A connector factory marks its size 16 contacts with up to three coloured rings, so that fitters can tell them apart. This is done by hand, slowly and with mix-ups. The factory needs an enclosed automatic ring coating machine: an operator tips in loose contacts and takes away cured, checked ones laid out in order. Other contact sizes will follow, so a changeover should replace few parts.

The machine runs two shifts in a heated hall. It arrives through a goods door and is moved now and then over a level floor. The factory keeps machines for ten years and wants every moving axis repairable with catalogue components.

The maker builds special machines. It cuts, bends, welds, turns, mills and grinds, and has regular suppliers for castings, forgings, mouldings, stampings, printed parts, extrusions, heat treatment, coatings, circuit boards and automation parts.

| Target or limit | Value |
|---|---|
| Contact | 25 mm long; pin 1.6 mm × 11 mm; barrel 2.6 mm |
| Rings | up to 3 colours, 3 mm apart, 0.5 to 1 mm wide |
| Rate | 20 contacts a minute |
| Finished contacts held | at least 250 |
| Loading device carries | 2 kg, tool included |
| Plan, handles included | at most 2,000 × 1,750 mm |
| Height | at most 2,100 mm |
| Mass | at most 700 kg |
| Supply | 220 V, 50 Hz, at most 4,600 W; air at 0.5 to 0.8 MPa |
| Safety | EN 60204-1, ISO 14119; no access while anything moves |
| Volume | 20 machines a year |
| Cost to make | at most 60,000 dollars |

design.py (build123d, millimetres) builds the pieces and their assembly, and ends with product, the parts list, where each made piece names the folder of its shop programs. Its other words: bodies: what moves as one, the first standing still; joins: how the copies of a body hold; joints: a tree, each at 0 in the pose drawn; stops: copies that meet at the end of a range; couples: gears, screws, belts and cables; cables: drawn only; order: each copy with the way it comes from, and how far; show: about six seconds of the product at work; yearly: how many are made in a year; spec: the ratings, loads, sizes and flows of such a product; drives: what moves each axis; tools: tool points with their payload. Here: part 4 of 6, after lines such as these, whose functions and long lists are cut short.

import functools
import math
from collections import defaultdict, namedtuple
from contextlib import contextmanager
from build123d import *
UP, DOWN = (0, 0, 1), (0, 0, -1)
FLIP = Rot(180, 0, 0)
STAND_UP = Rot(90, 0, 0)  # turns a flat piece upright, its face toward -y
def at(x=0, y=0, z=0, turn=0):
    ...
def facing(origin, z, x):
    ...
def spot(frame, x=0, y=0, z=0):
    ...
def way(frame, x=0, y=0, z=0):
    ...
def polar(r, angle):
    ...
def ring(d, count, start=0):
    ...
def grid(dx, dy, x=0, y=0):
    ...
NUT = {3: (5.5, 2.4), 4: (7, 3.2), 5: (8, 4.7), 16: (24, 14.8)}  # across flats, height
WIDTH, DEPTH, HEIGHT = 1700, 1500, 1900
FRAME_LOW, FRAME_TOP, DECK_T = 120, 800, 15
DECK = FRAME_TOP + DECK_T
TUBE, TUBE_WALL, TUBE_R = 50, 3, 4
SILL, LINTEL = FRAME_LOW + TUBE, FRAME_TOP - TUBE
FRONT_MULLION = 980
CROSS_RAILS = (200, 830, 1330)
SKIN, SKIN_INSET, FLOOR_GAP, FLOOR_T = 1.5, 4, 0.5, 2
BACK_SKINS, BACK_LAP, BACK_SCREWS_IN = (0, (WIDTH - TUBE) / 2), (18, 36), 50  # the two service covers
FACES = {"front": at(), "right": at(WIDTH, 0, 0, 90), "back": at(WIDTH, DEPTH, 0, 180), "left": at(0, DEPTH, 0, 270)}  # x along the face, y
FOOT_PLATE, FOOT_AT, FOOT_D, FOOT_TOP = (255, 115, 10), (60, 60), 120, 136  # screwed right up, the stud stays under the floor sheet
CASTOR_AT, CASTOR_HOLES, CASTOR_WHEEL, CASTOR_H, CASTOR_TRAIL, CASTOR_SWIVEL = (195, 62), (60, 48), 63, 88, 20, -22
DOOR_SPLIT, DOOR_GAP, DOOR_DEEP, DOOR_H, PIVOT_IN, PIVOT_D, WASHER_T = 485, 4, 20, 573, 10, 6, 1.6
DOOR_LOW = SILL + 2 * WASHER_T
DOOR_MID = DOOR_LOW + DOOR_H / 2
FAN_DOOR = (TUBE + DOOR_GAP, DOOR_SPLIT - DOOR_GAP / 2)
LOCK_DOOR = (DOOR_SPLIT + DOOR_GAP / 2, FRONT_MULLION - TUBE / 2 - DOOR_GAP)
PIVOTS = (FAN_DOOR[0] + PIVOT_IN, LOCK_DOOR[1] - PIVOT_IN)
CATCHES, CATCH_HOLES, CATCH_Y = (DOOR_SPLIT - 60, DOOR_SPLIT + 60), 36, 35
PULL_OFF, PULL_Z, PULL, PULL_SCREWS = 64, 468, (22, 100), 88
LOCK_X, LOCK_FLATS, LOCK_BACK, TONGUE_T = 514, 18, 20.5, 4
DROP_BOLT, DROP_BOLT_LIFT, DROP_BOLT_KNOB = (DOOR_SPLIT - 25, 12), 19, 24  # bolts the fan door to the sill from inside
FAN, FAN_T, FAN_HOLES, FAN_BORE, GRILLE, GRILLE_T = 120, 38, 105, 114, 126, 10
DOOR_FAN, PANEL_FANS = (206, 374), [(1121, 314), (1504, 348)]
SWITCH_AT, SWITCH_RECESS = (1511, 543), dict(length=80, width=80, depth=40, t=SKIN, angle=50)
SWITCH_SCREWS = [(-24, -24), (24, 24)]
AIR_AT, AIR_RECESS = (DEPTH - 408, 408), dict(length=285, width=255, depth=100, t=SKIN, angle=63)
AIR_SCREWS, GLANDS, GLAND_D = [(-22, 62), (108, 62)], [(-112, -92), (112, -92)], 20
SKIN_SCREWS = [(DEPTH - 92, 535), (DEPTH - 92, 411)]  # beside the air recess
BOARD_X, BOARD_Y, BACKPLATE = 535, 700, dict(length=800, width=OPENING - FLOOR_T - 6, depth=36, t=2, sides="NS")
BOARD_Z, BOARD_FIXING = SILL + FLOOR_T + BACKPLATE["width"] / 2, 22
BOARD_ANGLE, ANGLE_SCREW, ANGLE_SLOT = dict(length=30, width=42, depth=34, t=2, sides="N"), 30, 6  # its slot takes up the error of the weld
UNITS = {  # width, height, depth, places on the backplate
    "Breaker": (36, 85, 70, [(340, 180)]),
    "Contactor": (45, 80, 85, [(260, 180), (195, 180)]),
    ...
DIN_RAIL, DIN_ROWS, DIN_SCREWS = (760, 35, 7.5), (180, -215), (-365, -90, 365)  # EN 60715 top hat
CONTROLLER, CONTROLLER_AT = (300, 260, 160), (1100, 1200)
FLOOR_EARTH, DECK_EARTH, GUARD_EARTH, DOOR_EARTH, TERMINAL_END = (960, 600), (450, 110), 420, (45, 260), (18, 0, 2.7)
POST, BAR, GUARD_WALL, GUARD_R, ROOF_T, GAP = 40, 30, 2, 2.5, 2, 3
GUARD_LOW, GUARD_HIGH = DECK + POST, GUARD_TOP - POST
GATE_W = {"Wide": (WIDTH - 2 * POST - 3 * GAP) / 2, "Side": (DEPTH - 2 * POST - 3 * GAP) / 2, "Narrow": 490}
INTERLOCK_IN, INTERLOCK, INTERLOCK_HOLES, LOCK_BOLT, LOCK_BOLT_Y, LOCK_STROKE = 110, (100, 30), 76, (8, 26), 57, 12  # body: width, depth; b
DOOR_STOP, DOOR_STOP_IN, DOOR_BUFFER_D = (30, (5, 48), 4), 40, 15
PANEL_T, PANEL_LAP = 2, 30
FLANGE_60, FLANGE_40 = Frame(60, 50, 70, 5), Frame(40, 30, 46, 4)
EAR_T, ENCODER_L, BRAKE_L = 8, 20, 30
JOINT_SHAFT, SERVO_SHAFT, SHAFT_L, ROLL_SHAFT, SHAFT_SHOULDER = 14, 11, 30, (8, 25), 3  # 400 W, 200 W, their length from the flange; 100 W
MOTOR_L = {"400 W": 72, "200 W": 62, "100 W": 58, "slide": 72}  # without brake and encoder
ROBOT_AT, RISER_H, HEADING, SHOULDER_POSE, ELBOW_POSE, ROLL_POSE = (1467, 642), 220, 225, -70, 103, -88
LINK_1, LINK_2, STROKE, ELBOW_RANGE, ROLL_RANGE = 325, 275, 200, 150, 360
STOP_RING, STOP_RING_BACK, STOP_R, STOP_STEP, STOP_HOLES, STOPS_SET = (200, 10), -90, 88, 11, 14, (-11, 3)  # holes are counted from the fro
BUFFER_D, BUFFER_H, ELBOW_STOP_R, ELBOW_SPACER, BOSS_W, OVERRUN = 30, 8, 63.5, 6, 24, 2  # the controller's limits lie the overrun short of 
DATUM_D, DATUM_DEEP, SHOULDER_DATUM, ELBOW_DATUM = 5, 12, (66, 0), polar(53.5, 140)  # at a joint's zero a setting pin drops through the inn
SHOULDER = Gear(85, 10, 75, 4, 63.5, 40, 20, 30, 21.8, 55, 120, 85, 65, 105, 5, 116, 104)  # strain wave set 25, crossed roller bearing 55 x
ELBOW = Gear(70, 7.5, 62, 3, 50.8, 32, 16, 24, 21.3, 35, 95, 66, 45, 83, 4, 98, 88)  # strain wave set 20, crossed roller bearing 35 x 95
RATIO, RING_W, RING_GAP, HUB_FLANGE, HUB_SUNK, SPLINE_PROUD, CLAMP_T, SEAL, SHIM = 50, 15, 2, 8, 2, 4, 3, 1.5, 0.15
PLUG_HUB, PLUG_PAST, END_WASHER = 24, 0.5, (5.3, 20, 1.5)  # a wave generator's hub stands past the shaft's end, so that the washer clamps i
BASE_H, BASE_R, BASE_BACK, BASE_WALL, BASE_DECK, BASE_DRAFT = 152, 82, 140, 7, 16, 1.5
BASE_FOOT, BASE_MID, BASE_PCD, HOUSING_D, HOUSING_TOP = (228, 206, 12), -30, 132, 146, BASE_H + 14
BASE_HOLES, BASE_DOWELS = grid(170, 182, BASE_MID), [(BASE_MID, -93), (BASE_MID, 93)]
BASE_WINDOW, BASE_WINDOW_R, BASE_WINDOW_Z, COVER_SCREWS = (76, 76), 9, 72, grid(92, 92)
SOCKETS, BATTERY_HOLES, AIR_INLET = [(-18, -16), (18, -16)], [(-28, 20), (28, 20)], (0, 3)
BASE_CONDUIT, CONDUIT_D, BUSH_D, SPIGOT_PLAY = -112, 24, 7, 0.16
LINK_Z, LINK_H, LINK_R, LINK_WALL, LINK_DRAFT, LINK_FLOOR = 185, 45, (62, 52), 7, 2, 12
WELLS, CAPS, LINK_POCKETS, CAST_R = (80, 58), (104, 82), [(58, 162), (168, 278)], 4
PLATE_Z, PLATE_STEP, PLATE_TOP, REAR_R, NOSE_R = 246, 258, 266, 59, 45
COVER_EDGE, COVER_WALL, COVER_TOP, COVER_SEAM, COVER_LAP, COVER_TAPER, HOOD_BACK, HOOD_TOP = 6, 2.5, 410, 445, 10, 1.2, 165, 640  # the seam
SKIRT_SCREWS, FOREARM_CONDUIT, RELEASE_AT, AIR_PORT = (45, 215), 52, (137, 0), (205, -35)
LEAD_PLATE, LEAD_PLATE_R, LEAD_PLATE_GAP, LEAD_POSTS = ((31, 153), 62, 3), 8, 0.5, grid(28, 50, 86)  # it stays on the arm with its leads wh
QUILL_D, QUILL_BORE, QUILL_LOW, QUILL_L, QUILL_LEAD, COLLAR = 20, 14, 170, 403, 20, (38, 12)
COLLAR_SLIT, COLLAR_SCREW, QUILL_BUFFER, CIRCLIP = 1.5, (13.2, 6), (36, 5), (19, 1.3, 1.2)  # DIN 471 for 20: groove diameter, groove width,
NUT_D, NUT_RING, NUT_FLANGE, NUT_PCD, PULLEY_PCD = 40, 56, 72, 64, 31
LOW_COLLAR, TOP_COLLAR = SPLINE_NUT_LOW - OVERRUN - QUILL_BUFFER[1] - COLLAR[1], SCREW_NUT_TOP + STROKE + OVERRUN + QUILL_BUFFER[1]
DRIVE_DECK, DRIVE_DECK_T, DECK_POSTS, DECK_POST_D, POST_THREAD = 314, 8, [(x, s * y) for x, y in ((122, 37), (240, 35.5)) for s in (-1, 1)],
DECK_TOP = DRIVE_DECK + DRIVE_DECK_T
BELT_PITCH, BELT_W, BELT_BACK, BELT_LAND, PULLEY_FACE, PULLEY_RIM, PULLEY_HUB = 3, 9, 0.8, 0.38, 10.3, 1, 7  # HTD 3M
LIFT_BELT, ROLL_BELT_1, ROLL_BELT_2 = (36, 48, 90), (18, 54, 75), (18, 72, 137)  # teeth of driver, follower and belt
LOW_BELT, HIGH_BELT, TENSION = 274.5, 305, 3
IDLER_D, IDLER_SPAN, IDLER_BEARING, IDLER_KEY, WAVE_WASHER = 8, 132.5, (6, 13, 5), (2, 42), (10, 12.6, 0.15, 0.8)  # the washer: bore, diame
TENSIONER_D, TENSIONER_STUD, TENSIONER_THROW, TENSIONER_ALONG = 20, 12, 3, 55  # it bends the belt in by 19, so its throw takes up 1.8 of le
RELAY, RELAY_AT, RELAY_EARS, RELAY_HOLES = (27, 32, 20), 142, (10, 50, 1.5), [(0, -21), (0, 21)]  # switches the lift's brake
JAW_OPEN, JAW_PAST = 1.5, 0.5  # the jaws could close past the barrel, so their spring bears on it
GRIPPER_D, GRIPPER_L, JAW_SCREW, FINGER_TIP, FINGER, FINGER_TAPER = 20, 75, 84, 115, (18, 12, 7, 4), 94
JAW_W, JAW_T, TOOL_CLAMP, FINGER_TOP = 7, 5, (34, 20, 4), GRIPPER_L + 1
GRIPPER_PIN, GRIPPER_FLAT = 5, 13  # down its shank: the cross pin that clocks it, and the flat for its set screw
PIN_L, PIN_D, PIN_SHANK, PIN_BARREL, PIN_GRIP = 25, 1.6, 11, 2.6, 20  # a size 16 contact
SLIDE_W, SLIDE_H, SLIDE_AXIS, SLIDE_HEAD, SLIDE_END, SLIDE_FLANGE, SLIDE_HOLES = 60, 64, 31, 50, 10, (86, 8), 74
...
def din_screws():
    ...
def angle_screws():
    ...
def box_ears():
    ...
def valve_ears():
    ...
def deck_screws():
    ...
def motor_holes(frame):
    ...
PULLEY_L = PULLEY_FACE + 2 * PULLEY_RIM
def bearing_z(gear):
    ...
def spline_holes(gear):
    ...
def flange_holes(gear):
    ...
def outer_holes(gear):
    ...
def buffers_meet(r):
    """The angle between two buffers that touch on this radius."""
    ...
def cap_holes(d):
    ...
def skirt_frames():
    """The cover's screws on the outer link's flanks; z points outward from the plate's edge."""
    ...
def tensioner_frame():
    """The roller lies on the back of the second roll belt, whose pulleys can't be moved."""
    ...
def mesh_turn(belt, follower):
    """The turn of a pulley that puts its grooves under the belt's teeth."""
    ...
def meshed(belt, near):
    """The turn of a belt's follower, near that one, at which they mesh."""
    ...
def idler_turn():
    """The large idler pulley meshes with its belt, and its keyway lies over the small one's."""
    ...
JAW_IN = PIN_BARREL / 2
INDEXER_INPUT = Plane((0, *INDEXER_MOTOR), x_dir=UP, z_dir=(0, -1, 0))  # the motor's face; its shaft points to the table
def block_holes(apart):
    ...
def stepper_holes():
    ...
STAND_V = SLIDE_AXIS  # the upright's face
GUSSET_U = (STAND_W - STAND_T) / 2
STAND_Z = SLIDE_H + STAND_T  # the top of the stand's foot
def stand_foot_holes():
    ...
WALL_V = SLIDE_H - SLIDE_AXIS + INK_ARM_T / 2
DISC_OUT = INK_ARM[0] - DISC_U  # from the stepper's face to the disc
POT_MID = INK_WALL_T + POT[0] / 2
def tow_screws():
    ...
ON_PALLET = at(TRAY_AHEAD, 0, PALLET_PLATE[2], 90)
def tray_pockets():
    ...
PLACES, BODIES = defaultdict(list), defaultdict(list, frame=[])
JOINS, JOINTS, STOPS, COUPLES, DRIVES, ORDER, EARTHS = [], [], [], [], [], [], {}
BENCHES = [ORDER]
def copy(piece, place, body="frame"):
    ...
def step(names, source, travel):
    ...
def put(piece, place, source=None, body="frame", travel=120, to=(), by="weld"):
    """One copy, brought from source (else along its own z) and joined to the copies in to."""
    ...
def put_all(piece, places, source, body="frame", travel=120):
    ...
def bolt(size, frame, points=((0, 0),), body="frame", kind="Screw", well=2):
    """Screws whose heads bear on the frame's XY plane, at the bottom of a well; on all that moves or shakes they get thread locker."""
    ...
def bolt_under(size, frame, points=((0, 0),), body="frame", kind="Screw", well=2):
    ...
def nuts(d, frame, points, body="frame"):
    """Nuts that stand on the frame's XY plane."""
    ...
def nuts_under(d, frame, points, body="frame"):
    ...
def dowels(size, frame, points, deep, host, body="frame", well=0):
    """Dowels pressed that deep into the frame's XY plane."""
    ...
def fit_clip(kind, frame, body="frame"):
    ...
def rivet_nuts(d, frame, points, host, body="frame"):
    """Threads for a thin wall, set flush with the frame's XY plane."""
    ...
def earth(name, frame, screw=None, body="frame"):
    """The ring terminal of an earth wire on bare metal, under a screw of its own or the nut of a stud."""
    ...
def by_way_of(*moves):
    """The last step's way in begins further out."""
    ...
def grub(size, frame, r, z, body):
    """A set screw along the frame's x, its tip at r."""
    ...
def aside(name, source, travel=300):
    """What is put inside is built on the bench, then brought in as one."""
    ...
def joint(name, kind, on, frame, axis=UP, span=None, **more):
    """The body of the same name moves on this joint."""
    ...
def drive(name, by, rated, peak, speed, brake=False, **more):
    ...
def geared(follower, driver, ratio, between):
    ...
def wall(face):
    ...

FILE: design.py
def panel_part(piece, frame, t, body="frame", lock_nut="Gland nut"):
    """A threaded part through a panel of thickness t, with its nut behind."""
    name = put(piece, frame, body=body, travel=60)
    put(lock_nut, frame * Pos(0, 0, -t) * FLIP, body=body, travel=45)
    return name


def fit_fan(frame, body="frame"):
    put("Fan", frame * Pos(0, 0, -SKIN), way(frame, z=-1), body, 60)
    put("Fan guard", frame, body=body, travel=30)
    bolt("M4x16", frame * Pos(0, 0, GRILLE_T - 4.5), grid(FAN_HOLES, FAN_HOLES), body)


def build_cabinet():  # MIG welded; the skins are stitched in from behind
    near, upright = TUBE / 2, Rot(0, -90, 0)
    xs, ys = (near, WIDTH - near), (near, DEPTH - near)
    corners = [(x, y) for y in ys for x in xs]
    posts, long = {corners[0]: put("Corner post", at(*corners[0], FRAME_LOW) * upright, UP)}, {}
    long[0, 0] = put("Sill", at(TUBE, near, FRAME_LOW + near), (1, 0, 0), to=[posts[corners[0]]])
    posts[corners[1]] = put("Corner post", at(*corners[1], FRAME_LOW) * upright, (1, 0, 0), to=[long[0, 0]])
    low = [put("Floor rail", at(x, TUBE, FRAME_LOW + near, 90), (0, 1, 0), to=[posts.get((x, near), long[0, 0])]) for x in (*xs, *CROSS_RAILS)]
    for corner, rail in zip(corners[2:], low):
        posts[corner] = put("Corner post", at(*corner, FRAME_LOW) * upright, (0, 1, 0), to=[rail])
    long[1, 0] = put("Back rail", at(TUBE, ys[1], FRAME_LOW + near), (0, 1, 0), to=[posts[corners[2]], posts[corners[3]], *low[2:]])
    put("Floor", at(z=SILL), travel=700, to=low[2:])
    for k, piece in enumerate(("Lintel", "Back rail")):
        long[k, 1] = put(piece, at(TUBE, ys[k], LINTEL + near), to=[posts[x, ys[k]] for x in xs])
    high = [put("Deck rail", at(x, TUBE, LINTEL + near, 90), to=[posts.get((x, y), long[k, 1]) for k, y in enumerate(ys)]) for x in (*xs, *CROSS_RAILS)]
    rails = {"front": (long[0, 0], long[0, 1]), "back": (long[1, 0], long[1, 1]), "left": (low[0], high[0]), "right": (low[1], high[1])}
    skins = {}
    for face, x, pieces in (("front", FRONT_MULLION, [("Front skin", 0)]), ("back", WIDTH / 2, []),
                            ("left", DEPTH / 2, [("Side skin", 0), ("Air skin", 0)]), ("right", DEPTH / 2, [("Side skin", 0), ("Side skin", (DEPTH - TUBE) / 2)])):
        mullion = put("Mullion", FACES[face] * at(x, near, SILL) * upright, way(FACES[face], y=-1), to=rails[face])
        for piece, shift in pieces:
            skins[piece] = put(piece, wall(face) * Pos(shift), to=[mullion, *rails[face]])
    air, switch = wall("left") * Pos(*AIR_AT, -AIR_RECESS["depth"]), wall("front") * Pos(*SWITCH_AT, -SWITCH_RECESS["depth"])
    put("Air recess", air, way(air, z=-1), to=[skins["Air skin"]])
    put("Switch recess", switch, way(switch, z=-1), to=[skins["Front skin"]])
    plates = [at(x, y, FRAME_LOW - FOOT_PLATE[2] / 2) * turn for (x, y), turn in zip([(0, 0), (WIDTH, 0), (0, DEPTH), (WIDTH, DEPTH)], (Rot(), Rot(0, 180, 0), FLIP, Rot(0, 0, 180)))]
    for k, plate in enumerate(plates):
        put("Foot plate", plate, DOWN, to=[posts[corners[k]], long[k // 2, 0]])
    under = FRAME_LOW - FOOT_PLATE[2]
    for k, plate in enumerate(plates):
        castor, foot = at(*spot(plate, *CASTOR_AT)[:2], under), at(*spot(plate, *FOOT_AT)[:2])
        fork, swivel, wheel = castor * at(turn=CASTOR_SWIVEL), f"castor {k + 1}", f"castor wheel {k + 1}"
        axle = fork * Pos(0, -CASTOR_TRAIL, CASTOR_WHEEL / 2 - CASTOR_H) * Rot(0, 90, 0)
        step([copy("Castor plate", castor), copy("Castor fork", fork, swivel), copy("Castor wheel", axle, wheel)], DOWN, 40)
        joint(swivel, "hinge", "frame", fork)
        joint(wheel, "hinge", swivel, axle)
        for side in (-1, 1):
            bolt_under("M6x12", castor * Pos(0, 0, -3), [p for p in grid(*CASTOR_HOLES) if p[0] * side > 0])
            by_way_of((side * 60, 0, 0))
        with aside(f"foot {k + 1}", DOWN, 60):
            step([copy("Foot", foot), copy("Foot pad", foot)], UP, 0)
            put("Foot nut", foot * Pos(0, 0, under - NUT[16][1]))
    for fan in PANEL_FANS:
        fit_fan(wall("front") * Pos(*fan, SKIN))
    bolt("M5x10", wall("left") * Pos(0, 0, SKIN), SKIN_SCREWS, kind="Button screw")
    nuts_under(5, wall("left"), SKIN_SCREWS)
    air, inside = air * Pos(0, 0, SKIN), switch * Pos(0, 0, SKIN)
    step([copy(piece, air * Pos(*p)) for piece, p in (("Air unit", (0, 0)), ("Air knobs", (0, 0)), ("Pressure switch", (0, 0)), ("Air gauge", (10, 15, 62)), ("Gauge dial", (10, 15, 62)))], way(air, z=1), 150)
    bolt("M4x10", air * Pos(0, 0, 3), AIR_SCREWS)
    nuts_under(4, air * Pos(0, 0, -SKIN), AIR_SCREWS)
    for piece, gland in zip(("Mains gland", "Service gland"), GLANDS):
        panel_part(piece, air * Pos(*gland), SKIN)
    put("Isolator", switch, way(switch, z=-1))
    step([copy("Isolator plate", inside), copy("Isolator knob", inside, "isolator")], way(inside, z=1), 80)
    bolt("M4x16", inside * Pos(0, 0, 6), SWITCH_SCREWS)
    joint("isolator", "hinge", "frame", inside, span=(0, 90), holds_by=["Isolator knob-1", "Isolator plate-1"])
    return long, dict(zip((*xs, *CROSS_RAILS), high))


BACKPLATE_AT = facing((BOARD_X, BOARD_Y, BOARD_Z), (0, 1, 0), (1, 0, 0)) * FLIP  # x to the right, y up, z toward the doors


def build_controls(deck_rails):
    rivet_nuts(5, at(z=SILL + FLOOR_T), floor_holes(), "Floor-1")
    for x in CROSS_RAILS[:2]:
        rivet_nuts(5, at(x, BOARD_Y - BOARD_FIXING, LINTEL) * FLIP, [(0, 0)], deck_rails[x])
    with aside("backplate", (0, -1, 0), 800):
        rivet_nuts(4, BACKPLATE_AT, unit_screws() + din_screws() + angle_screws(), put("Backplate", BACKPLATE_AT * FLIP))
        rails = dict(zip(DIN_ROWS, put_all("DIN rail", [BACKPLATE_AT * Pos(0, y) for y in DIN_ROWS], (0, -1, 0))))
        bolt("M4x10", BACKPLATE_AT * Pos(0, 0, 1), din_screws())
        for (x, y), name in sorted((place, name) for name, unit in UNITS.items() for place in unit[3]):
            if on_rail(name):
                put(name, BACKPLATE_AT * Pos(x, y), (1, 0, 0), travel=(DIN_RAIL[0] + UNITS[name][0]) / 2 - x + 10, to=[rails[y]], by="clamp")
            else:
                put(name, BACKPLATE_AT * Pos(x, y))
        bolt("M4x12", BACKPLATE_AT * Pos(0, 0, 3), unit_screws())
    bolt("M5x12", at(z=SILL + FLOOR_T + BACKPLATE["t"]), backplate_feet())
    by_way_of((0, 60, 0))
    put_all("Backplate angle", [BACKPLATE_AT * Pos(x, y + ANGLE_SCREW - BOARD_ANGLE["width"] / 2) for x, y in angle_screws()], (0, -1, 0), travel=60)
    bolt_under("M5x12", at(z=LINTEL - BOARD_ANGLE["t"]), [(x, BOARD_Y - BOARD_FIXING) for x in CROSS_RAILS[:2]])
    by_way_of((0, -60, 0))
    bolt("M4x12", BACKPLATE_AT * Pos(0, 0, BOARD_ANGLE["t"]), angle_screws(), kind="Button screw")
    earth("floor", at(*FLOOR_EARTH, SILL + FLOOR_T, -90), "M5x10")
    nuts_under(5, at(z=SILL), [FLOOR_EARTH])


def hang_cabinet_doors(rails):
    rivet_nuts(4, at(z=LINTEL) * FLIP, [(x, -y) for x, y in catch_screws()], rails[0, 1])
    for k, (piece, door, hand) in enumerate((("Fan door", FAN_DOOR, -1), ("Lock door", LOCK_DOOR, 1))):
        name, pivot = piece.lower(), at(PIVOTS[k], PIVOT_IN)
        catch = put("Door catch", at(CATCHES[k], CATCH_Y, LINTEL), DOWN, travel=40)
        bolt_under("M4x14", at(CATCHES[k], CATCH_Y, LINTEL - 4), [(s * CATCH_HOLES / 2, 0) for s in (-1, 1)])
        with aside(name, (0, -1, 0), 120):
            leaf = put(piece, facing((sum(door) / 2, 0, DOOR_MID), (0, 1, 0), (1, 0, 0)), body=name)
            stud_at = facing((door[hand > 0] - hand * DOOR_EARTH[0], SKIN, DOOR_EARTH[1]), (0, 1, 0), DOWN)
            put("Weld stud", stud_at, body=name, travel=20, to=[leaf])
            earth(name, stud_at * Pos(0, 0, 1), body=name)
            pull, pair = at(DOOR_SPLIT + hand * PULL_OFF, 0, PULL_Z) * STAND_UP, [(0, s * PULL_SCREWS / 2) for s in (-1, 1)]
            put("Door pull", pull, body=name, travel=30)
            bolt("M3x8", pull * Pos(0, 0, 2), pair, name, "Button screw")
            nuts_under(3, pull * Pos(0, 0, -SKIN), pair, name)
            if hand < 0:
                fit_fan(at(DOOR_FAN[0], 0, DOOR_FAN[1]) * STAND_UP, name)
            else:
                lock = at(LOCK_X, 0, PULL_Z) * STAND_UP
                step([copy("Lock barrel", lock, name), copy("Lock plug", lock, "lock")], (0, -1, 0), 50)
                put("Gland nut", lock * Pos(0, 0, -SKIN) * FLIP, body=name, travel=40)
                joint("lock", "hinge", name, lock, span=(0, 90), holds_by=["Lock plug-1", "Lock barrel-1"])
        for z in (SILL, SILL + WASHER_T, DOOR_LOW + DOOR_H):
            put("Door washer", pivot * Pos(0, 0, z), (0, -1, 0), travel=30)
        put("Door pivot", pivot * Pos(0, 0, FRAME_LOW), DOWN, travel=70, to=[rails[0, 0]], by="press")
        put("Door pivot", pivot * Pos(0, 0, FRAME_TOP) * FLIP, UP, travel=70, to=[rails[0, 1]], by="press")
        joint(name, "hinge", "frame", pivot * Pos(0, 0, DOOR_MID), (0, 0, hand), (0, 100), after={"lock": 90} | ({"drop bolt": DROP_BOLT_LIFT} if hand < 0 else {}))
        STOPS.append({"joint": name, "at": 0, "between": [leaf, catch]})
    shot = at(*DROP_BOLT, DOOR_LOW + SKIN)
    bar, guide = step([copy("Drop bolt", shot, "drop bolt"), copy("Drop bolt guide", shot, "fan door")], UP, 25)
    by_way_of((0, 80, 0), (0, 0, FRAME_TOP))
    JOINS.append([guide, "Fan door-1", "weld"])
    joint("drop bolt", "slide", "fan door", shot, span=(0, DROP_BOLT_LIFT), holds_by=[bar, guide])
    STOPS.extend({"joint": "drop bolt", "at": end, "between": [bar, guide]} for end in (0, DROP_BOLT_LIFT))
    tongue = lock * Pos(0, 0, -LOCK_BACK - TONGUE_T)
    put("Lock tongue", tongue, (0, 1, 0), "lock", 60)
    bolt_under("M4x8", tongue, body="lock", kind="Button screw", well=40)


def lay_deck(rails):
    for x, rail in rails.items():
        rivet_nuts(6, at(z=FRAME_TOP), [p for p in deck_screws() if p[0] == x], rail)
    with aside("deck", UP, 120):
        deck = put("Deck", at(z=FRAME_TOP))
        earth("deck", at(*DECK_EARTH, FRAME_TOP, 90) * FLIP, "M5x10")
    bolt("M6x30", at(z=DECK), deck_screws(), kind="Countersunk screw")
    JOINS.extend([name, deck, "snap"] for name in put_all("Grommet", [at(*p, DECK) for p in GROMMETS.values()], UP, travel=30))


def close_back(rails):
    put("Robot controller", at(*CONTROLLER_AT, SILL + FLOOR_T), (0, 1, 0), travel=500)
    bolt("M5x14", at(*CONTROLLER_AT, SILL + FLOOR_T + 3), controller_feet())
    by_way_of((0, 500, 0))
    face = FACES["back"] * STAND_UP
    for rail, z in ((rails[1, 0], SILL - TUBE / 2), (rails[1, 1], LINTEL + TUBE / 2)):
        rivet_nuts(4, face, [(shift + x, z) for shift in BACK_SKINS for x in back_screws()], rail)
    for shift in BACK_SKINS:  # earthed through their screws, under which they are masked
        put("Back skin", face * Pos(shift), travel=40)
        bolt("M4x12", face * Pos(shift, 0, SKIN), back_holes(), kind="Button screw")


def fit_pedestal(kind, pieces, frame):
    *_, height, _, holes, screw, _, t = PEDESTALS[kind]
    if kind in FOOT_DOWELS:
        dowels("6x20", frame, FOOT_DOWELS[kind], DOWEL_IN, "Deck-1")
    with aside(f"{kind.lower()} pedestal", UP):  # MIG welded
        foot = put(pieces + " foot", frame)
        if kind == "Dial":
            put("Centre tube", frame, travel=30, to=[foot])
        post = put(pieces + " tube", frame * Pos(0, 0, t), travel=300, to=[foot])
        put(pieces + " top", frame * Pos(0, 0, height), travel=200, to=[post])
    bolt("M8x25" if screw == 8 else "M6x25", frame * Pos(0, 0, t), holes)


def fit_stepper(name, frame, on, thickness, speed):
    """A stepper behind a plate, its screws' heads at that distance from its face."""
    unit = step([copy("Stepper", frame, on), copy("Stepper rotor", frame, name)], way(frame, z=-1), 40)
    bolt("M2.5x10", frame * Pos(0, 0, thickness), stepper_holes(), on)
    joint(name, "hinge", on, frame)
    drive(name, unit, 0.06, 0.1, speed)


def lying(frame):
    """A contact on the frame's x axis, its barrel's gripping place at the origin."""
    return frame * Pos(-PIN_GRIP) * Rot(0, 90, 0)


DIAL_MOTOR = DIAL * Pos(0, 0, INDEXER_Z) * INDEXER_INPUT.location * Rot(0, 0, 180)


def build_dial():
    fit_pedestal("Dial", "Dial", DIAL)
    base, turning = DIAL * Pos(0, 0, INDEXER_Z), station(0)
    motor = DIAL_MOTOR
    dowels("6x20", base, INDEXER_DOWELS, DOWEL_IN, "Dial top-1")
    with aside("indexer", UP):
        _, table, pinion = step([copy("Indexer", base), copy("Indexer table", turning * Pos(0, 0, INDEXER_Z), "dial"), copy("Indexer input", motor, "dial rotor")], UP, 0)
        coupling = put("Coupling", motor, way(motor, z=-1), "dial rotor", 50, [pinion], "clamp")
        unit = step([copy("Slide motor", motor), copy("Slide rotor", motor, "dial rotor")], way(motor, z=-1), 50)
        JOINS.append([coupling, unit[1], "clamp"])
        bolt_under("M5x16", motor * Pos(0, 0, -EAR_T), motor_holes(FLANGE_60))
    bolt("M6x45", base * Pos(0, 0, 33.5), INDEXER_HOLES)
    joint("dial", "hinge", "frame", turning * Pos(0, 0, DIAL_Z))
    joint("dial rotor", "hinge", "frame", motor)
    geared("dial rotor", "dial", -INDEXER_RATIO, (pinion, table))
    drive("dial", unit, 9, 27, 180)
    top = turning * Pos(0, 0, DIAL_Z + DIAL_T)
    put("Dial", turning * Pos(0, 0, DIAL_Z), body="dial", travel=150)
    bolt("M5x20", top * Pos(0, 0, -5.5), ring(INDEXER_PCD, 6), "dial")
    put("Ring riser", top, body="dial")
    bolt("M4x16", top * Pos(0, 0, RISER_FLANGE), ring(RING_RISER[3], 4, 45), "dial")
    slip = top * Pos(0, 0, RING_RISER[2])
    step([copy("Slip ring", slip, "dial"), copy("Slip ring core", slip)], UP, 130)
    bolt("M4x12", slip * Pos(0, 0, 4), ring(RING_RISER[3] + 4, 4), "dial")
    stay = slip * Pos(0, 0, SLIP_RING[1] + SLIP_RING[2] + 2)
    with aside("torque collar", UP, 30):
        dowels("4x20", stay * Rot(0, 180, 0), [TORQUE_PIN], TORQUE_COLLAR[1], put("Torque collar", stay))
    grub("M5x12", stay, CENTRE_TUBE[0] / 2, TORQUE_COLLAR[1] / 2, "frame")
    for end in (DIAL * FLIP, DIAL * Pos(0, 0, CENTRE_TUBE[2])):
        put("Centre bush", end, travel=25, to=["Centre tube-1"], by="press")
    for k in range(NESTS):
        name, nest = f"spindle {k + 1}", station(-k) * facing((BLOCK_U, 0, PIN_Z), (1, 0, 0), (0, 1, 0))
        seat_at = nest * Pos(0, 0, NOSE_U - BLOCK_U)
        dowels("3x10", station(-k) * Pos(0, 0, DIAL_Z + DIAL_T), block_holes(BLOCK_DOWELS), 6, "Dial-1", "dial")
        with aside(name, UP, 60):
            put("Spindle block", nest, body="dial")
            fit_stepper(name, nest, "dial", BLOCK[0] - 3, 6000)
            put("Spindle nose", seat_at, body=name, travel=20)
            grub("M3x4", seat_at, 2, 4.5, name)
            across = seat_at * Pos(PIN_D / 2, 0, PLUNGER_Z) * Rot(0, 90, 0)
            _, ball = step([copy("Ball plunger", across, name), copy("Plunger ball", across, name)], way(across, z=1), 10)  # it holds with about 1 N, and a gripper pulls with 3.5
            if 0 < k < NESTS - 1:
                put("Contact", nest * Pos(0, 0, PIN_TIP - BLOCK_U), body=name, travel=15, to=[ball], by="clamp")
        bolt("M4x45", station(-k) * Pos(0, 0, DIAL_Z + DIAL_T + BLOCK[2]), block_holes(BLOCK_SCREWS), "dial")


def slide_motor(frame, turn=0):
    return frame * Pos(0, 0, SLIDE_AXIS) * Rot(0, 90, 0) * at(turn=turn)


def fit_slide(name, kind, frame, travel, on="frame", braked=False, screws="M5x16", source=UP, turn=0, limit=math.inf, **more):
    stroke, lead = SLIDES[kind]
    axis, turning = slide_motor(frame, turn), name + " screw"
    with aside(name, way(frame, *source), 100):
        body, screw, table = step([copy(f"{kind} slide", frame, on), copy(f"{kind} screw", axis, turning), copy(f"{kind} table", frame * Pos(table_x(travel)), name)], UP, 0)
        coupling = put("Coupling", axis, way(axis, z=-1), turning, 50, [screw], "clamp")
        servo = "Braked" if braked else "Slide"
        motor = step([copy(f"{servo} motor", axis, on), copy(f"{servo} rotor", axis, turning)], way(axis, z=-1), 40)
        JOINS.append([coupling, motor[1], "clamp"])
        bolt_under("M5x16", axis * Pos(0, 0, -EAR_T), motor_holes(FLANGE_60), on)
    bolt(screws, frame * Pos(0, 0, SLIDE_FLANGE[1]), slide_holes(kind), on)
    joint(name, "slide", on, frame * Pos(table_x(travel), 0, SLIDE_AXIS), (1, 0, 0), (-travel, stroke - travel), **more)
    joint(turning, "hinge", on, axis)
    STOPS.extend({"joint": name, "at": end, "between": [table, body]} for end in (-travel, stroke - travel))
    geared(turning, name, -360 / lead, (screw, table))
    drive(name, motor, min(limit, 3500 / lead), min(limit, 7000 / lead), 50 * lead, braked)


def colour_frames(k, riser, reach, drop):
    """The level slide, the stand, the upright slide and the ink wall of a colour station."""
    stand = station(k) * at(REACH_U + table_x(reach), 0, riser)
    disc = (INK_ARM[0], 0, LIFT_TOP - table_x(drop) - INK_DROP)
    return station(k) * at(REACH_U, REACH_V, riser), stand, stand * facing((0, STAND_V, LIFT_TOP), (0, -1, 0), DOWN), stand * facing(disc, (-1, 0, 0), (0, -1, 0))


def stand_clip(stand):
    """The clip that takes the pull of the upright motor's cables."""
    return stand * facing((STAND_W / 2, STAND_V + STAND_T / 2, STAND_Z + STAND_CLIP), (1, 0, 0), UP)


def build_colour_station(n, k, riser, reach, drop):
    level, stand, upright, ink = colour_frames(k, riser, reach, drop)
    rides, lifts, turns = f"reach {n}", f"dip {n}", f"disc {n}"
    if riser:
        put("Slide riser", level * Pos(0, 0, -riser), travel=60)
    fit_slide(rides, "Short", level, reach, screws="M5x55" if riser else "M5x16", source=(1, 0, 0), limit=INK_PUSH)
    with aside(f"stand {n}", UP):
        put("Stand foot", stand * Pos(0, 0, SLIDE_H), body=rides)
        put("Stand upright", stand * Pos(0, STAND_V, STAND_Z) * STAND_UP, UP, rides)
        put("Stand gusset", stand * facing((GUSSET_U, STAND_V + STAND_T, STAND_Z), (1, 0, 0), (0, 1, 0)), UP, rides, 200)
        bolt_under("M5x16", stand * Pos(0, 0, SLIDE_H + 5.5), stand_foot_holes(), rides)
        bolt("M5x16", stand * Pos(0, STAND_V + 5.5, STAND_Z) * STAND_UP, [(GUSSET_U, z) for z in GUSSET_SCREWS], rides)
    bolt("M5x16", stand * Pos(0, REACH_V, STAND_Z - 5.5), TABLE_HOLES, rides)
    fit_slide(lifts, "Short", upright, drop, rides, True, limit=INK_PUSH, after={rides: SLIDES["Short"][0] - reach - 5})
    fit_clip("Cable", stand_clip(stand), rides)
    arm = stand * Pos(0, STAND_V - SLIDE_H, LIFT_TOP - table_x(drop)) * STAND_UP
    pot = ink * facing((0, POT_TOP, POT_MID), (0, 1, 0), (0, 0, 1))
    with aside(f"ink head {n}", way(arm, z=1), 60):
        put("Ink wall", ink, body=lifts)
        fit_stepper(turns, ink, lifts, INK_WALL_T, 360)
        put("Ink arm", arm, way(ink, z=-1), lifts, 60)
        bolt("M4x14", ink * Pos(0, 0, INK_WALL_T), [(WALL_V, z) for z in WALL_SCREWS], lifts)
        put("Colour disc", ink * Pos(0, 0, DISC_OUT), body=turns, travel=30)
        grub("M3x4", ink * Pos(0, 0, DISC_OUT), 2, -6, turns)
        put("Ink pot", pot, DOWN, lifts, 40)
        bolt("M4x35", ink * Pos(0, 0, INK_WALL_T + POT[0]), POT_SCREWS, lifts)
        for half in (pot, pot * at(turn=180)):
            put("Scraper", half, way(half, y=1), lifts, 90)
        bolt("M3x8", pot * Pos(0, 0, SCRAPER_T), SCRAPER_SCREWS, lifts, "Button screw")
    bolt("M5x14", arm * Pos(0, 0, INK_ARM_T - 5.5), [(y, x) for x, y in TABLE_HOLES], lifts)


def fit_gripper(name, frame, on):
    """The gripper with its fingers, built on the bench; its jaws move on the body on."""
    sides = {f"{name} left jaw": frame, f"{name} right jaw": frame * Rot(0, 0, 180)}
    case, *jaws = step([copy("Gripper", frame, on), *(copy("Gripper jaw", place, side) for side, place in sides.items())], UP, 0)
    for (side, place), jaw in zip(sides.items(), jaws):
        put("Finger", place, way(place, y=1), side, 20)
        bolt("M3x10", place * facing((0, FINGER[1], -JAW_SCREW), (0, 1, 0), (1, 0, 0)), body=side, kind="Button screw")
        joint(side, "slide", on, place * Pos(0, JAW_IN, 3 - GRIPPER_L), (0, 1, 0), (-JAW_PAST, JAW_OPEN))
        STOPS.extend({"joint": side, "at": end, "between": [jaw, case]} for end in (-JAW_PAST, JAW_OPEN))
        drive(side, (case, jaw), 12, 16, 50)


def pin_gripper(frame, holder, on):
    dowels("4x30", frame * facing((0, 0, -GRIPPER_PIN), (0, 1, 0), (1, 0, 0)), [(0, 0)], 15, holder, on, 18)
    grub("M5x8", frame * at(turn=90), GRIPPER_D / 2 - 1, -GRIPPER_FLAT, on)


TRAVERSE = UNLOADER * facing((TRAVERSE_U, PORTAL_V, TRAVERSE_Z), (0, 1, 0), (-1, 0, 0))
UNLOAD_LIFT = UNLOADER * facing((UNLOAD_U, LIFT_BACK, TRAVERSE_TOP), (0, 1, 0), DOWN)
UNLOAD_GRIP = UNLOADER * Pos(UNLOAD_U, 0, TRAVERSE_TOP - table_x(UNLOAD_DROP) + GRIP_BLOCK[2] / 2)
PORTAL_SENSORS = [UNLOADER * facing((u, PORTAL_V, z), (0, 1, 0), (1, 0, 0)) for u, z in SENSORS.values()]
PORTAL_CLIPS = [UNLOADER * facing((u, PORTAL_V - PORTAL_T, FEED_CLIP_Z), (0, -1, 0), (-1, 0, 0)) for u in FEED_CLIPS]


def fit_chain_end(frame, body):
    put("Chain end", frame, body=body, travel=30)
    bolt("M4x10", frame * Pos(0, 0, CHAIN_END_T), CHAIN_SCREWS, body, "Button screw")


def fit_cable_chain():
    bed, tow = UNLOADER * Pos(0, PORTAL_MID, PORTAL[2] + TROUGH["t"]), UNLOADER * ALONG.offset(TOW_U).location
    with aside("trough", UP, 40):
        put("Chain trough", bed * Pos(TROUGH_U, 0, -TROUGH["t"]))
        fit_chain_end(bed * Pos(CHAIN_FIXED), "frame")
        nuts_under(4, bed * Pos(CHAIN_FIXED, 0, -TROUGH["t"]), CHAIN_SCREWS)
    bolt("M4x12", bed, [(u, 0) for u in TROUGH_SCREWS], kind="Button screw")
    put("Tow bracket", tow, way(tow, z=-1), "traverse", 30)
    bolt_under("M4x16", tow * Pos(0, 0, -TOW_T), tow_screws(), "traverse")
    fit_chain_end(UNLOADER * Pos(TOW_U - TOW_T / 2, PORTAL_MID, TOW_TOP), "traverse")


def build_unloader():
    foot = UNLOADER * at(0, PORTAL_MID)
    with aside("portal", UP, 100):
        put("Portal foot", foot)
        put("Portal", foot * STAND_UP, UP)
        bolt_under("M6x20", foot * Pos(0, 0, 6.5), [(u, 0) for u in PORTAL_SCREWS])
    bolt("M6x25", foot * Pos(0, 0, PORTAL_FOOT[1]), PORTAL_HOLES)
    for sensor in PORTAL_SENSORS:
        put("Part sensor", sensor, travel=20)
        bolt("M3x20", sensor * Pos(0, 0, SENSOR[2]), SENSOR_HOLES)
    for clip in PORTAL_CLIPS:
        fit_clip("Conduit", clip)
    fit_slide("traverse", "Long", TRAVERSE, TRAVERSE_AT, turn=-90)
    put("Cross plate", UNLOAD_LIFT, body="traverse", travel=30)
    bolt("M5x16", UNLOAD_LIFT * Pos(TRAVERSE_TOP - TRAVERSE_Z, 0, -5.5), [(y, x) for x, y in TABLE_HOLES], "traverse")
    fit_slide("unloader lift", "Short", UNLOAD_LIFT, UNLOAD_DROP, "traverse", True)
    fit_cable_chain()
    front = UNLOAD_GRIP * facing((0, GRIP_BLOCK[1] / 2, -GRIP_BLOCK[2] / 2), (0, 1, 0), (1, 0, 0))
    with aside("unloader head", way(front, z=1), 40):
        fit_gripper("unloader", UNLOAD_GRIP, "unloader lift")
        pin_gripper(UNLOAD_GRIP, put("Gripper block", UNLOAD_GRIP, body="unloader lift", travel=50), "unloader lift")
    bolt("M5x35", front * Pos(0, 0, -5.5), [(y, x) for x, y in TABLE_HOLES], "unloader lift")
    fit_slide("tray", "Tray", TRAY_SLIDE, TRAY_AT)
    table = TRAY_SLIDE * Pos(table_x(TRAY_AT), 0, SLIDE_H)
    put("Pallet", table, body="tray", travel=40)
    bolt("M5x50", table * Pos(0, 0, PALLET[2]), TABLE_HOLES, "tray", well=PALLET[1] - PALLET[2])
    shelf = table * Pos(0, 0, PALLET[1])
    pallet, top = put("Pallet plate", shelf, way(shelf, x=-1), "tray", 300), shelf * ON_PALLET
    bolt("M6x16", shelf * Pos(0, 0, PALLET_PLATE[2] - 6.5), PALLET_SCREWS, "tray", well=8)
    JOINS.extend([pin, pallet, "press"] for pin in put_all("Tray dowel", [top * Pos(*p) for p in TRAY_DOWELS], UP, "tray", 30))
    plate = put("Output tray", top, body="tray", travel=20, to=[pallet], by="rests")
    filled = [top * Pos(x - PIN_L / 2, y, TRAY[2] - TRAY_POCKET[2] + PIN_BARREL / 2) * Rot(0, 90, 0) for x, y in tray_pockets()[-4:]]
    JOINS.extend([pin, plate, "rests"] for pin in put_all("Contact", filled, UP, "tray", 20))
    cup = UNLOADER * Pos(CUP_U)
    put("Cup ring", cup, travel=30)
    bolt("M4x20", cup * Pos(0, 0, CUP_RING[1]), CUP_SCREWS)
    put("Reject cup", cup, travel=20, to=["Deck-1"], by="rests")


def fit_pole(kind, foot, arm, head):
    """A pole on its foot, its arm at one height and what this holds at another."""
    with aside(f"{kind.lower()} stand", way(foot, z=1), 60):
        put("Pole foot", foot)
        put(f"{kind} pole", foot * Pos(0, 0, POLE_FOOT[2]))
        bolt_under("M8x20", foot * Pos(0, 0, 8.5))
        put("Pole arm", arm, way(foot, z=1))
        grub("M5x8", arm, POLE_D / 2, POLE_ARM_T / 2, "frame")
        put("UV head" if kind == "UV" else "Lens", head, DOWN, travel=110)
        grub("M5x8", arm * at(-POLE_REACH, turn=180), POLE_D / 2, POLE_ARM_T / 2, "frame")
        if kind != "UV":
            put("Camera", head * Pos(0, 0, 95), travel=20)
    if kind == "Roof":
        bolt_under("M5x22", foot * Pos(0, 0, -GUARD_WALL), POLE_HOLES, well=POST)
        nuts(5, foot * Pos(0, 0, POLE_FOOT[2]), POLE_HOLES)
    else:
        bolt("M5x20", foot * Pos(0, 0, POLE_FOOT[2]), POLE_HOLES)


UV_HEAD = station(UV_STATION) * at(POLE_U - POLE_REACH, 0, PIN_Z + 15)
CHECK_LENS = station(CAMERA_STATION) * at(POLE_U - POLE_REACH, 0, PIN_Z + 103)
PICK_LENS = at(*FEEDER_AT, 1690)

def build_feeder():
    for piece, box in zip(("Vibrator controller", "Light controller"), BOXES):
        put(piece, at(*box, DECK))
        bolt("M4x10", at(*box, DECK + 3), box_ears())
    frame, platform = at(*FEEDER_AT, DECK), FEEDER[2] + 12
    unit = step([copy("Feeder", frame), copy("Feeder platform", frame, "shake")], UP, 60)
    bolt("M5x16", frame * Pos(0, 0, 8), FEEDER_HOLES)
    plate = put("Feeder plate", frame * Pos(0, 0, platform), body="shake")
    bolt("M4x25", frame * Pos(0, 0, platform + FEEDER_PLATE[0] - 4.5), PLATE_HOLES, "shake")
    floor = platform + FEEDER_PLATE[0] - FEEDER_PLATE[1] + PIN_BARREL / 2
    scattered = [lying(frame * at(x, y, floor, turn)) for x, y, turn in ((-25, 60, 170), (20, -90, 40), (-30, -75, 250), (20, 35, 110), (15, 105, 320))]
    JOINS.extend([pin, plate, "rests"] for pin in put_all("Contact", scattered, UP, "shake", 30))
    joint("shake", "slide", "frame", frame * Pos(0, 0, FEEDER[2]), span=(-SHAKE, SHAKE))
    drive("shake", unit, 60, 120, 300)
    fit_pedestal("Hopper", "Hopper", at(*HOPPER_AT, DECK))
    top = at(*HOPPER_AT, DECK + HOPPER_POST_H)
    light, tub = top * facing((VIBRATOR[0], 0, 12), (-1, 0, 0), UP), top * Pos(HOPPER_MID, 0, VIBRATOR[3] + 12)
    shaker = step([copy("Vibrator", top), copy("Vibrator top", top, "hopper")], UP, 60)
    bolt("M6x45", top * Pos(0, 0, VIBRATOR[3] - 6.5), VIBRATOR_HOLES)
    put("Side light", light, travel=30)
    bolt("M4x10", light * Pos(0, 0, 3), [(0, s * 70) for s in (-1, 1)])
    hopper = put("Hopper", tub, body="hopper")
    bolt("M5x10", top * Pos(0, 0, VIBRATOR[3] + 12 + SKIN), HOPPER_HOLES, "hopper", "Button screw")
    flanks = [tub * facing((LID_SCREW[0], s * HOPPER["width"] / 2, LID_SCREW[1]), (0, s, 0), (1, 0, 0)) for s in (-1, 1)]
    for flank in flanks:
        rivet_nuts(4, flank, [(0, 0)], hopper, "hopper")
    put("Hopper lid", tub * Pos(LID_SHIFT, 0, LID_TOP) * FLIP, UP, "hopper")
    for flank in flanks:
        put("Thumb screw", flank * Pos(0, 0, (LID["width"] - HOPPER["width"]) / 2), body="hopper", travel=15)
    joint("hopper", "slide", "frame", top * Pos(115, 0, 20), (1, 0, 0), (-SHAKE, SHAKE))
    drive("hopper", shaker, 40, 80, 300)
    for name, pair in (("shake", unit), ("hopper", shaker)):
        STOPS.extend({"joint": name, "at": end, "between": pair[::-1]} for end in (-SHAKE, SHAKE))
    put("Valve island", at(*VALVES_AT, DECK))
    bolt("M4x14", at(*VALVES_AT, DECK + 6), valve_ears())
    put("Parts bin", at(*BIN_AT, DECK), to=["Deck-1"], by="rests")


def motor_frame(gear, fixed, turn):
    return fixed * Pos(0, 0, SHAFT_L) * FLIP * Rot(0, 0, turn)


def fit_joint_drive(name, gear, fixed, driven, stator, output, flange_screws):
    """Bearing, hub, strain wave set and motor on a housing that is already on the bench; the set is greased, and the metal faces round it get liquid gasket."""
    title, rotor, out, low = name.title(), name + " rotor", way(fixed, z=-1), bearing_z(gear)
    step([copy(f"{title} outer ring", fixed * Pos(0, 0, low), stator), copy(f"{title} inner ring", driven * Pos(0, 0, low), output)], out, 40)
    bolt_under(f"M{gear.ring_screw}x20", fixed * Pos(0, 0, low + gear.ring_screw + 0.5), outer_holes(gear), stator)
    put(f"{title} hub", driven, out, output, 50)
    put(f"{title} shim", driven * Pos(0, 0, -gear.cup - SHIM), body=output, travel=50)
    cup = put(f"{title} flexspline", driven, body=output, travel=60)
    put(f"{title} clamp ring", driven * Pos(0, 0, 5 - gear.cup), body=output, travel=50)
    bolt("M4x16" if gear.screw == 4 else "M3x14", driven * Pos(0, 0, 5 + CLAMP_T - gear.cup), ring(gear.boss_pcd, 8), output)
    put(f"{title} spline", fixed, body=stator, travel=30)
    bolt("M4x20" if gear.screw == 4 else "M3x12", fixed * Pos(0, 0, gear.w), spline_holes(gear), stator)
    put(f"{title} seal", fixed * Pos(0, 0, gear.w - SPLINE_PROUD + 0.4 * SEAL), body=stator, travel=20)
    motor, shaft = motor_frame(gear, fixed, 90), motor_frame(gear, fixed, 0)
    with aside(f"{name} motor", way(fixed, z=1), 60):
        put(f"{title} flange", fixed, body=stator)
        unit = step([copy(f"{title} motor", motor, stator), copy(f"{title} rotor", shaft, rotor), copy(f"{title} encoder", motor * Pos(0, 0, -MOTOR_L["400 W"]), stator)], way(fixed, z=1), 50)
        bolt_under("M5x16", motor * Pos(0, 0, -EAR_T), motor_holes(FLANGE_60), stator)
        plug = put(f"{title} wave generator", fixed, out, rotor, 40)
        put("Shaft washer", fixed * Pos(0, 0, -PLUG_PAST) * FLIP, body=rotor, travel=20)
        bolt_under("M5x12", fixed * Pos(0, 0, -PLUG_PAST - END_WASHER[2]), body=rotor)
    bolt(flange_screws, fixed * Pos(0, 0, SHAFT_L), flange_holes(gear), stator)
    joint(rotor, "hinge", stator, at(*spot(fixed)))
    geared(rotor, name, -RATIO if output == name else RATIO, (plug, cup))
    return unit[:2]


def fit_pulley(piece, x, z, turn, source, body, bore, hub_down=False):
    frame = OUTER * at(x, 0, z, turn) * (FLIP if hub_down else Rot())
    name = put(piece, frame, source, body, 60)
    grub("M3x4", frame, bore / 2, (PULLEY_L + PULLEY_HUB) / 2, body)
    return name


def fit_belt(piece, x, z, follows, driver, between):
    name = copy(piece, OUTER * at(x, 0, z), "elbow")
    BENCHES[-1].append({"put": [name], "in_place": "threaded"})  # hooked over its driver and slid slack onto its follower
    COUPLES.append({"follows": follows, "drive": driver, "between": list(between), "belt": name})


SPLINE_TURN = meshed(ROLL_BELT_2, ROLL_POSE)
SPLINE, TOOL_HEADING = QUILL * at(turn=SPLINE_TURN), HEADING + SHOULDER_POSE + ELBOW_POSE + SPLINE_TURN
GRIPPER = SPLINE * Pos(0, 0, QUILL_LOW - TOOL_CLAMP[2])
LIFT_MOTOR, ROLL_MOTOR = (OUTER * at(x, 0, DECK_TOP, 90) * FLIP for x in (LIFT_MOTOR_X, ROLL_MOTOR_X))


def build_wrist():
    """The belts and nuts that lift and turn the quill, on the outer link."""
    spline, screw = SPLINE * Pos(0, 0, PLATE_Z) * FLIP, QUILL * at(z=DECK_TOP, turn=mesh_turn(LIFT_BELT, True))
    step([copy("Nut housing", QUILL * Pos(0, 0, PLATE_Z) * FLIP, "elbow"), copy("Spline nut", spline, "roll")], DOWN, 50)
    bolt_under("M4x16", QUILL * Pos(0, 0, PLATE_Z - 7), ring(NUT_PCD, 6, 30), "elbow")
    large = put("Spline pulley", SPLINE * Pos(0, 0, LOW_BELT), body="roll", travel=30)
    bolt("M3x20", SPLINE * Pos(0, 0, LOW_BELT + PULLEY_L / 2), ring(PULLEY_PCD, 6), "roll")
    idler_at, lift_at, roll_at = (mesh_turn(belt, False) for belt in (ROLL_BELT_2, LIFT_BELT, ROLL_BELT_1))
    idler = OUTER * at(IDLER_X, 0, PLATE_TOP, idler_at)
    with aside("idler", UP, 30):
        shaft = put("Idler shaft", idler, body="idler")
        put("Idler key", idler, way(idler, y=1), "idler", 10)
        small = fit_pulley("Small pulley", IDLER_X, LOW_BELT, idler_at, UP, "idler", IDLER_D)
        middle = fit_pulley("Idler pulley", IDLER_X, HIGH_BELT, idler_turn(), UP, "idler", IDLER_D, True)
        for z, source in ((-IDLER_BEARING[2], DOWN), (DRIVE_DECK - PLATE_TOP, UP)):
            rings = step([copy("Idler outer ring", idler * Pos(0, 0, z), "elbow"), copy("Idler inner ring", idler * Pos(0, 0, z), "idler")], source, 20)
            JOINS.append([rings[1], shaft, "press"])
    JOINS.append(["Idler outer ring-1", "Outer link-1", "press"])
    put("Wave washer", OUTER * Pos(IDLER_X, 0, DRIVE_DECK + IDLER_BEARING[2]), body="elbow", travel=10)
    fit_belt("Second roll belt", IDLER_X, LOW_BELT, "idler", "roll", (small, large))
    roller = OUTER * tensioner_frame()
    step([copy("Tensioner stud", roller, "elbow"), copy("Tensioner roller", roller, "tensioner")], UP, 20)
    bolt_under("M4x25", roller * Pos(TENSIONER_THROW, 0, PLATE_Z + 4.5 - PLATE_TOP), body="elbow", well=6)
    joint("tensioner", "hinge", "elbow", roller)
    top = OUTER * Pos(0, 0, DECK_TOP)
    with aside("drive deck", UP, 150):
        deck = put("Drive deck", OUTER, body="elbow")
        put("Tube bush", OUTER * Pos(*AIR_PORT, DRIVE_DECK) * FLIP, body="elbow", travel=15, to=[deck], by="press")
        put_all("Deck post", [OUTER * at(*p, PLATE_TOP) for p in DECK_POSTS], DOWN, "elbow", 20)
        bolt("M5x16", top, DECK_POSTS, "elbow")
        _, nut_copy = step([copy("Nut housing", QUILL * Pos(0, 0, DECK_TOP), "elbow"), copy("Screw nut", screw, "screw nut")], UP, 40)
        bolt("M4x14", QUILL * Pos(0, 0, DECK_TOP + 7), ring(NUT_PCD, 6, 30), "elbow")
        on_nut = put("Nut pulley", screw * Pos(0, 0, HIGH_BELT - DECK_TOP), DOWN, "screw nut", 30)
        bolt_under("M3x20", screw * Pos(0, 0, HIGH_BELT - DECK_TOP - PULLEY_L / 2), ring(PULLEY_PCD, 6), "screw nut")
        rear = LIFT_MOTOR * Pos(0, 0, -MOTOR_L["200 W"])
        with aside("lift motor", UP, 50):
            lift = step([copy("Lift motor", LIFT_MOTOR, "elbow"), copy("Lift rotor", LIFT_MOTOR * at(turn=270 - lift_at), "lift rotor"), copy("Lift brake", rear, "elbow"), copy("Brake disc", rear, "lift rotor"),
                         copy("Lift encoder", rear * Pos(0, 0, -BRAKE_L), "elbow")], UP, 0)
            on_lift = fit_pulley("Lift pulley", LIFT_MOTOR_X, HIGH_BELT, lift_at, DOWN, "lift rotor", SERVO_SHAFT)
        bolt("M5x16", LIFT_MOTOR * Pos(0, 0, DRIVE_DECK_T), motor_holes(FLANGE_60), "elbow", "Button screw")
        with aside("roll motor", UP, 50):
            roll = step([copy("Roll motor", ROLL_MOTOR, "elbow"), copy("Roll rotor", ROLL_MOTOR * at(turn=270 - roll_at), "roll rotor"), copy("Roll encoder", ROLL_MOTOR * Pos(0, 0, -MOTOR_L["100 W"]), "elbow")], UP, 0)
            on_roll = fit_pulley("Small pulley", ROLL_MOTOR_X, HIGH_BELT, roll_at, DOWN, "roll rotor", ROLL_SHAFT[0])
        bolt("M4x16", ROLL_MOTOR * Pos(0, 0, DRIVE_DECK_T), motor_holes(FLANGE_40), "elbow", "Button screw")
        fit_belt("Lift belt", LIFT_MOTOR_X, HIGH_BELT, "lift rotor", "screw nut", (on_lift, on_nut))
        relay = top * Pos(RELAY_AT)
        put("Brake relay", relay, body="elbow")
        bolt("M3x8", relay * Pos(0, 0, RELAY_EARS[2]), RELAY_HOLES, "elbow", "Button screw")
    bolt_under("M5x25", OUTER * Pos(0, 0, PLATE_Z + 5.5), DECK_POSTS, "elbow")
    fit_belt("First roll belt", ROLL_MOTOR_X, HIGH_BELT, "roll rotor", "idler", (on_roll, middle))  # it lies slack round the idler before the deck goes on, and is hooked on now
    quill = put("Quill", SPLINE * Pos(0, 0, QUILL_LOW), body="lift", travel=300)
    ends = (SPLINE * Pos(0, 0, LOW_COLLAR + COLLAR[1]) * FLIP, OVERRUN, "Spline nut-1"), (SPLINE * Pos(0, 0, TOP_COLLAR), -STROKE - OVERRUN, nut_copy)
    for frame, end, meets in ends:
        buffer = put("Quill buffer", frame * Pos(0, 0, -QUILL_BUFFER[1]), body="lift", travel=60, to=[quill], by="press")
        put("Stop collar", frame, body="lift", travel=60, to=[quill], by="clamp")
        bolt("M4x14", frame * facing((*COLLAR_SCREW, COLLAR[1] / 2), (0, 1, 0), (1, 0, 0)), body="lift", well=12)
        STOPS.append({"joint": "lift", "at": end, "between": [buffer, meets]})
    put("Quill circlip", SPLINE * Pos(0, 0, TOP_COLLAR + COLLAR[1]), body="lift", travel=10, to=[quill], by="snap")
    joint("roll", "hinge", "elbow", QUILL * Pos(0, 0, PLATE_Z), span=(-ROLL_RANGE, ROLL_RANGE))
    joint("lift", "slide", "roll", QUILL * Pos(0, 0, PLATE_Z), span=(-STROKE - OVERRUN, OVERRUN))
    for name, x, z in (("screw nut", LINK_2, DECK_TOP), ("lift rotor", LIFT_MOTOR_X, DECK_TOP), ("idler", IDLER_X, PLATE_TOP), ("roll rotor", ROLL_MOTOR_X, DECK_TOP)):
        joint(name, "hinge", "elbow", OUTER * Pos(x, 0, z))
    geared("screw nut", "lift", -360 / QUILL_LEAD, (nut_copy, quill))  # it also turns with the roll, or the quill would climb a lead each turn
    drive("lift", lift[:2], 200, 600, 1100, True, **{"with": "roll"})
    drive("roll", roll[:2], 3.4, 5, 2000)  # the peak is limited to what the second belt bears


def fit_stop(kind, frame, body):
    """A screw of class 12.9 that stands on the frame's XY plane, with its buffer."""
    if kind == "Elbow":
        put("Stop spacer", frame, body=body, travel=15)
    screw = bolt("M8x20", frame * Pos(0, 0, ELBOW_SPACER), body=body) if kind == "Elbow" else bolt("M8x12", frame, body=body)
    return put(f"{kind} buffer", frame, body=body, travel=20, to=screw, by="press")


def build_robot():
    fit_pedestal("Robot", "Riser", RISER)
    dowels("6x20", ROBOT, BASE_DOWELS, DOWEL_IN, "Riser top-1")
    put("Robot base", ROBOT)
    bolt("M8x25", ROBOT * Pos(0, 0, BASE_FOOT[2]), BASE_HOLES)
    with aside("shoulder drive", UP, 200):
        fixed = ROBOT * Pos(0, 0, SHOULDER_Z) * FLIP
        put("Shoulder housing", fixed)
        drive("shoulder", fit_joint_drive("shoulder", SHOULDER, fixed, INNER * Pos(0, 0, SHOULDER_Z) * FLIP, "frame", "shoulder", "M5x35"), 39, 98, 360)
    top = ROBOT * Pos(0, 0, HOUSING_TOP + STOP_RING[1])
    put("Stop ring", ROBOT * Pos(0, 0, HOUSING_TOP), travel=40)
    dowels("5x30", ROBOT * Pos(0, 0, BASE_H), [SHOULDER_DATUM], DATUM_DEEP - 1, "Robot base-1", well=25)
    bolt("M5x35", top, ring(BASE_PCD, 8, 22.5))
    set_stops = [fit_stop("Shoulder", top * Pos(*polar(STOP_R, k * STOP_STEP)), "frame") for k in STOPS_SET]
    rear = ROBOT * BASE_REAR
    with aside("base cover", way(rear, z=1), 40):
        plate = put("Base cover", rear)
        put("Tube bush", rear * Pos(*AIR_INLET, 2), travel=15, to=[plate], by="press")
        for socket in SOCKETS:
            panel_part("Base socket", rear * Pos(*socket, 2), 2)
        put("Encoder battery", rear * Pos(0, BATTERY_HOLES[0][1]) * FLIP)
        bolt("M3x8", rear * Pos(0, 0, 2), BATTERY_HOLES, kind="Button screw")
        nuts_under(3, rear * Pos(0, 0, -2), BATTERY_HOLES)
    bolt("M4x10", rear * Pos(0, 0, 2), COVER_SCREWS, kind="Button screw")
    put("Conduit gland", ROBOT * Pos(BASE_CONDUIT, 0, BASE_H), travel=30)
    link = INNER * Pos(0, 0, LINK_Z)
    with aside("inner link", UP, 120):
        put("Inner link", link, body="shoulder")
        shoulder_lug = fit_stop("Shoulder", link * Pos(STOP_R) * FLIP, "shoulder")
        elbow_stop = fit_stop("Elbow", link * Pos(LINK_1 - ELBOW_STOP_R, 0, LINK_H), "shoulder")
    bolt("M5x30", link * Pos(0, 0, HUB_SUNK + LINK_FLOOR), ring(SHOULDER.inner_pcd, 8), "shoulder")
    put("Shoulder cap", link * Pos(0, 0, LINK_H), body="shoulder")
    bolt("M3x8", link * Pos(0, 0, LINK_H + 2), cap_holes(CAPS[0]), "shoulder", "Button screw")
    with aside("outer link", UP, 100):
        fixed = OUTER * Pos(0, 0, ELBOW_Z)
        plate = put("Outer link", OUTER, body="elbow")
        put("Tube bush", OUTER * Pos(*AIR_PORT, PLATE_Z) * FLIP, body="elbow", travel=15, to=[plate], by="press")
        put("Elbow housing", fixed, body="elbow", travel=30)
        drive("elbow", fit_joint_drive("elbow", ELBOW, fixed, INNER * Pos(LINK_1, 0, ELBOW_Z), "elbow", "shoulder", "M4x50"), 25, 56, 600)
        elbow_lug = fit_stop("Elbow", OUTER * Pos(ELBOW_STOP_R, 0, PLATE_Z) * FLIP, "elbow")
        build_wrist()
    bolt_under("M4x30", link * Pos(LINK_1, 0, LINK_H - HUB_SUNK - LINK_FLOOR), ring(ELBOW.inner_pcd, 8), "shoulder", well=LINK_H)
    put("Elbow cap", link * Pos(LINK_1, 0, -2), DOWN, "shoulder", 30)
    bolt_under("M3x8", link * Pos(LINK_1, 0, -2), cap_holes(CAPS[1]), "shoulder", "Button screw")
    leads = OUTER * Pos(0, 0, COVER_TOP)
    put_all("Plate standoff", [OUTER * Pos(*p, DECK_TOP) for p in LEAD_POSTS], UP, "elbow", 90)
    with aside("lead plate", UP, 60):  # the leads are plugged in now, while the arm is open
        put("Lead plate", leads, body="elbow")
        panel_part("Conduit gland", leads * Pos(FOREARM_CONDUIT), LEAD_PLATE[2], "elbow")
        panel_part("Release button", leads * Pos(*RELEASE_AT), LEAD_PLATE[2], "elbow", "Button nut")
    bolt("M4x10", leads, LEAD_POSTS, "elbow", "Button screw")
    with aside("cover", UP, 340):  # it hangs on the conduit, which passes through its window
        cover = put("Arm cover", OUTER, body="elbow")
        put("Arm hood", OUTER, body="elbow", travel=30, to=[cover], by="glue")
    for frame in skirt_frames():
        bolt("M3x8", OUTER * frame * Pos(0, 0, COVER_WALL + 0.3), body="elbow", kind="Button screw")
    clamp = SPLINE * Pos(0, 0, QUILL_LOW)
    with aside("tool", DOWN, 30):
        fit_gripper("robot", GRIPPER, "lift")
        pin_gripper(GRIPPER, put("Tool clamp", clamp, body="lift", travel=40), "lift")
    grub("M5x8", clamp, QUILL_D / 2 - 1, TOOL_CLAMP[1] / 2, "lift")
    put("Contact", lying(GRIPPER * at(z=1 - FINGER_TIP, turn=180)), DOWN, "robot left jaw", 20, [f"Finger-{len(PLACES['Finger']) - 1}"], "clamp")  # pinched between both fingers
    ends = [k * STOP_STEP - side * buffers_meet(STOP_R) - SHOULDER_POSE for k, side in zip(STOPS_SET, (-1, 1))]
    STOPS.extend({"joint": "shoulder", "at": round(end, 2), "between": [shoulder_lug, stop]} for end, stop in zip(ends, set_stops))
    STOPS.extend({"joint": "elbow", "at": round(side * (180 - buffers_meet(ELBOW_STOP_R)) - ELBOW_POSE, 2), "between": [elbow_lug, elbow_stop]} for side in (-1, 1))
    # Between the stops, the controller's work envelope keeps the gripper off the hopper and the stations
    joint("shoulder", "hinge", "frame", ROBOT * Pos(0, 0, LINK_Z), span=(round(ends[0] + OVERRUN), round(ends[1] - OVERRUN)))
    joint("elbow", "hinge", "shoulder", OUTER * Pos(0, 0, PLATE_Z), span=(-ELBOW_RANGE - ELBOW_POSE, ELBOW_RANGE - ELBOW_POSE))


def wall_panel_frame(face):
    return FACES[face] * Pos(0, POST + PANEL_T) * STAND_UP


def interlock_frame(face, edge, hand, size):
    return FACES[face] * at(edge + hand * (GATE_W[size] - INTERLOCK_IN), 0, GUARD_HIGH + POST / 2)


def stop_frames(face, edge, hand, size):
    """The stops behind a door's free edge, on the low rail and the top one."""
    x = edge + hand * (GATE_W[size] - DOOR_STOP_IN)
    return [FACES[face] * facing((x, POST, z), (0, 1, 0), (s, 0, 0)) for z, s in ((GUARD_LOW - POST / 2, -1), (GUARD_HIGH + POST / 2, 1))]
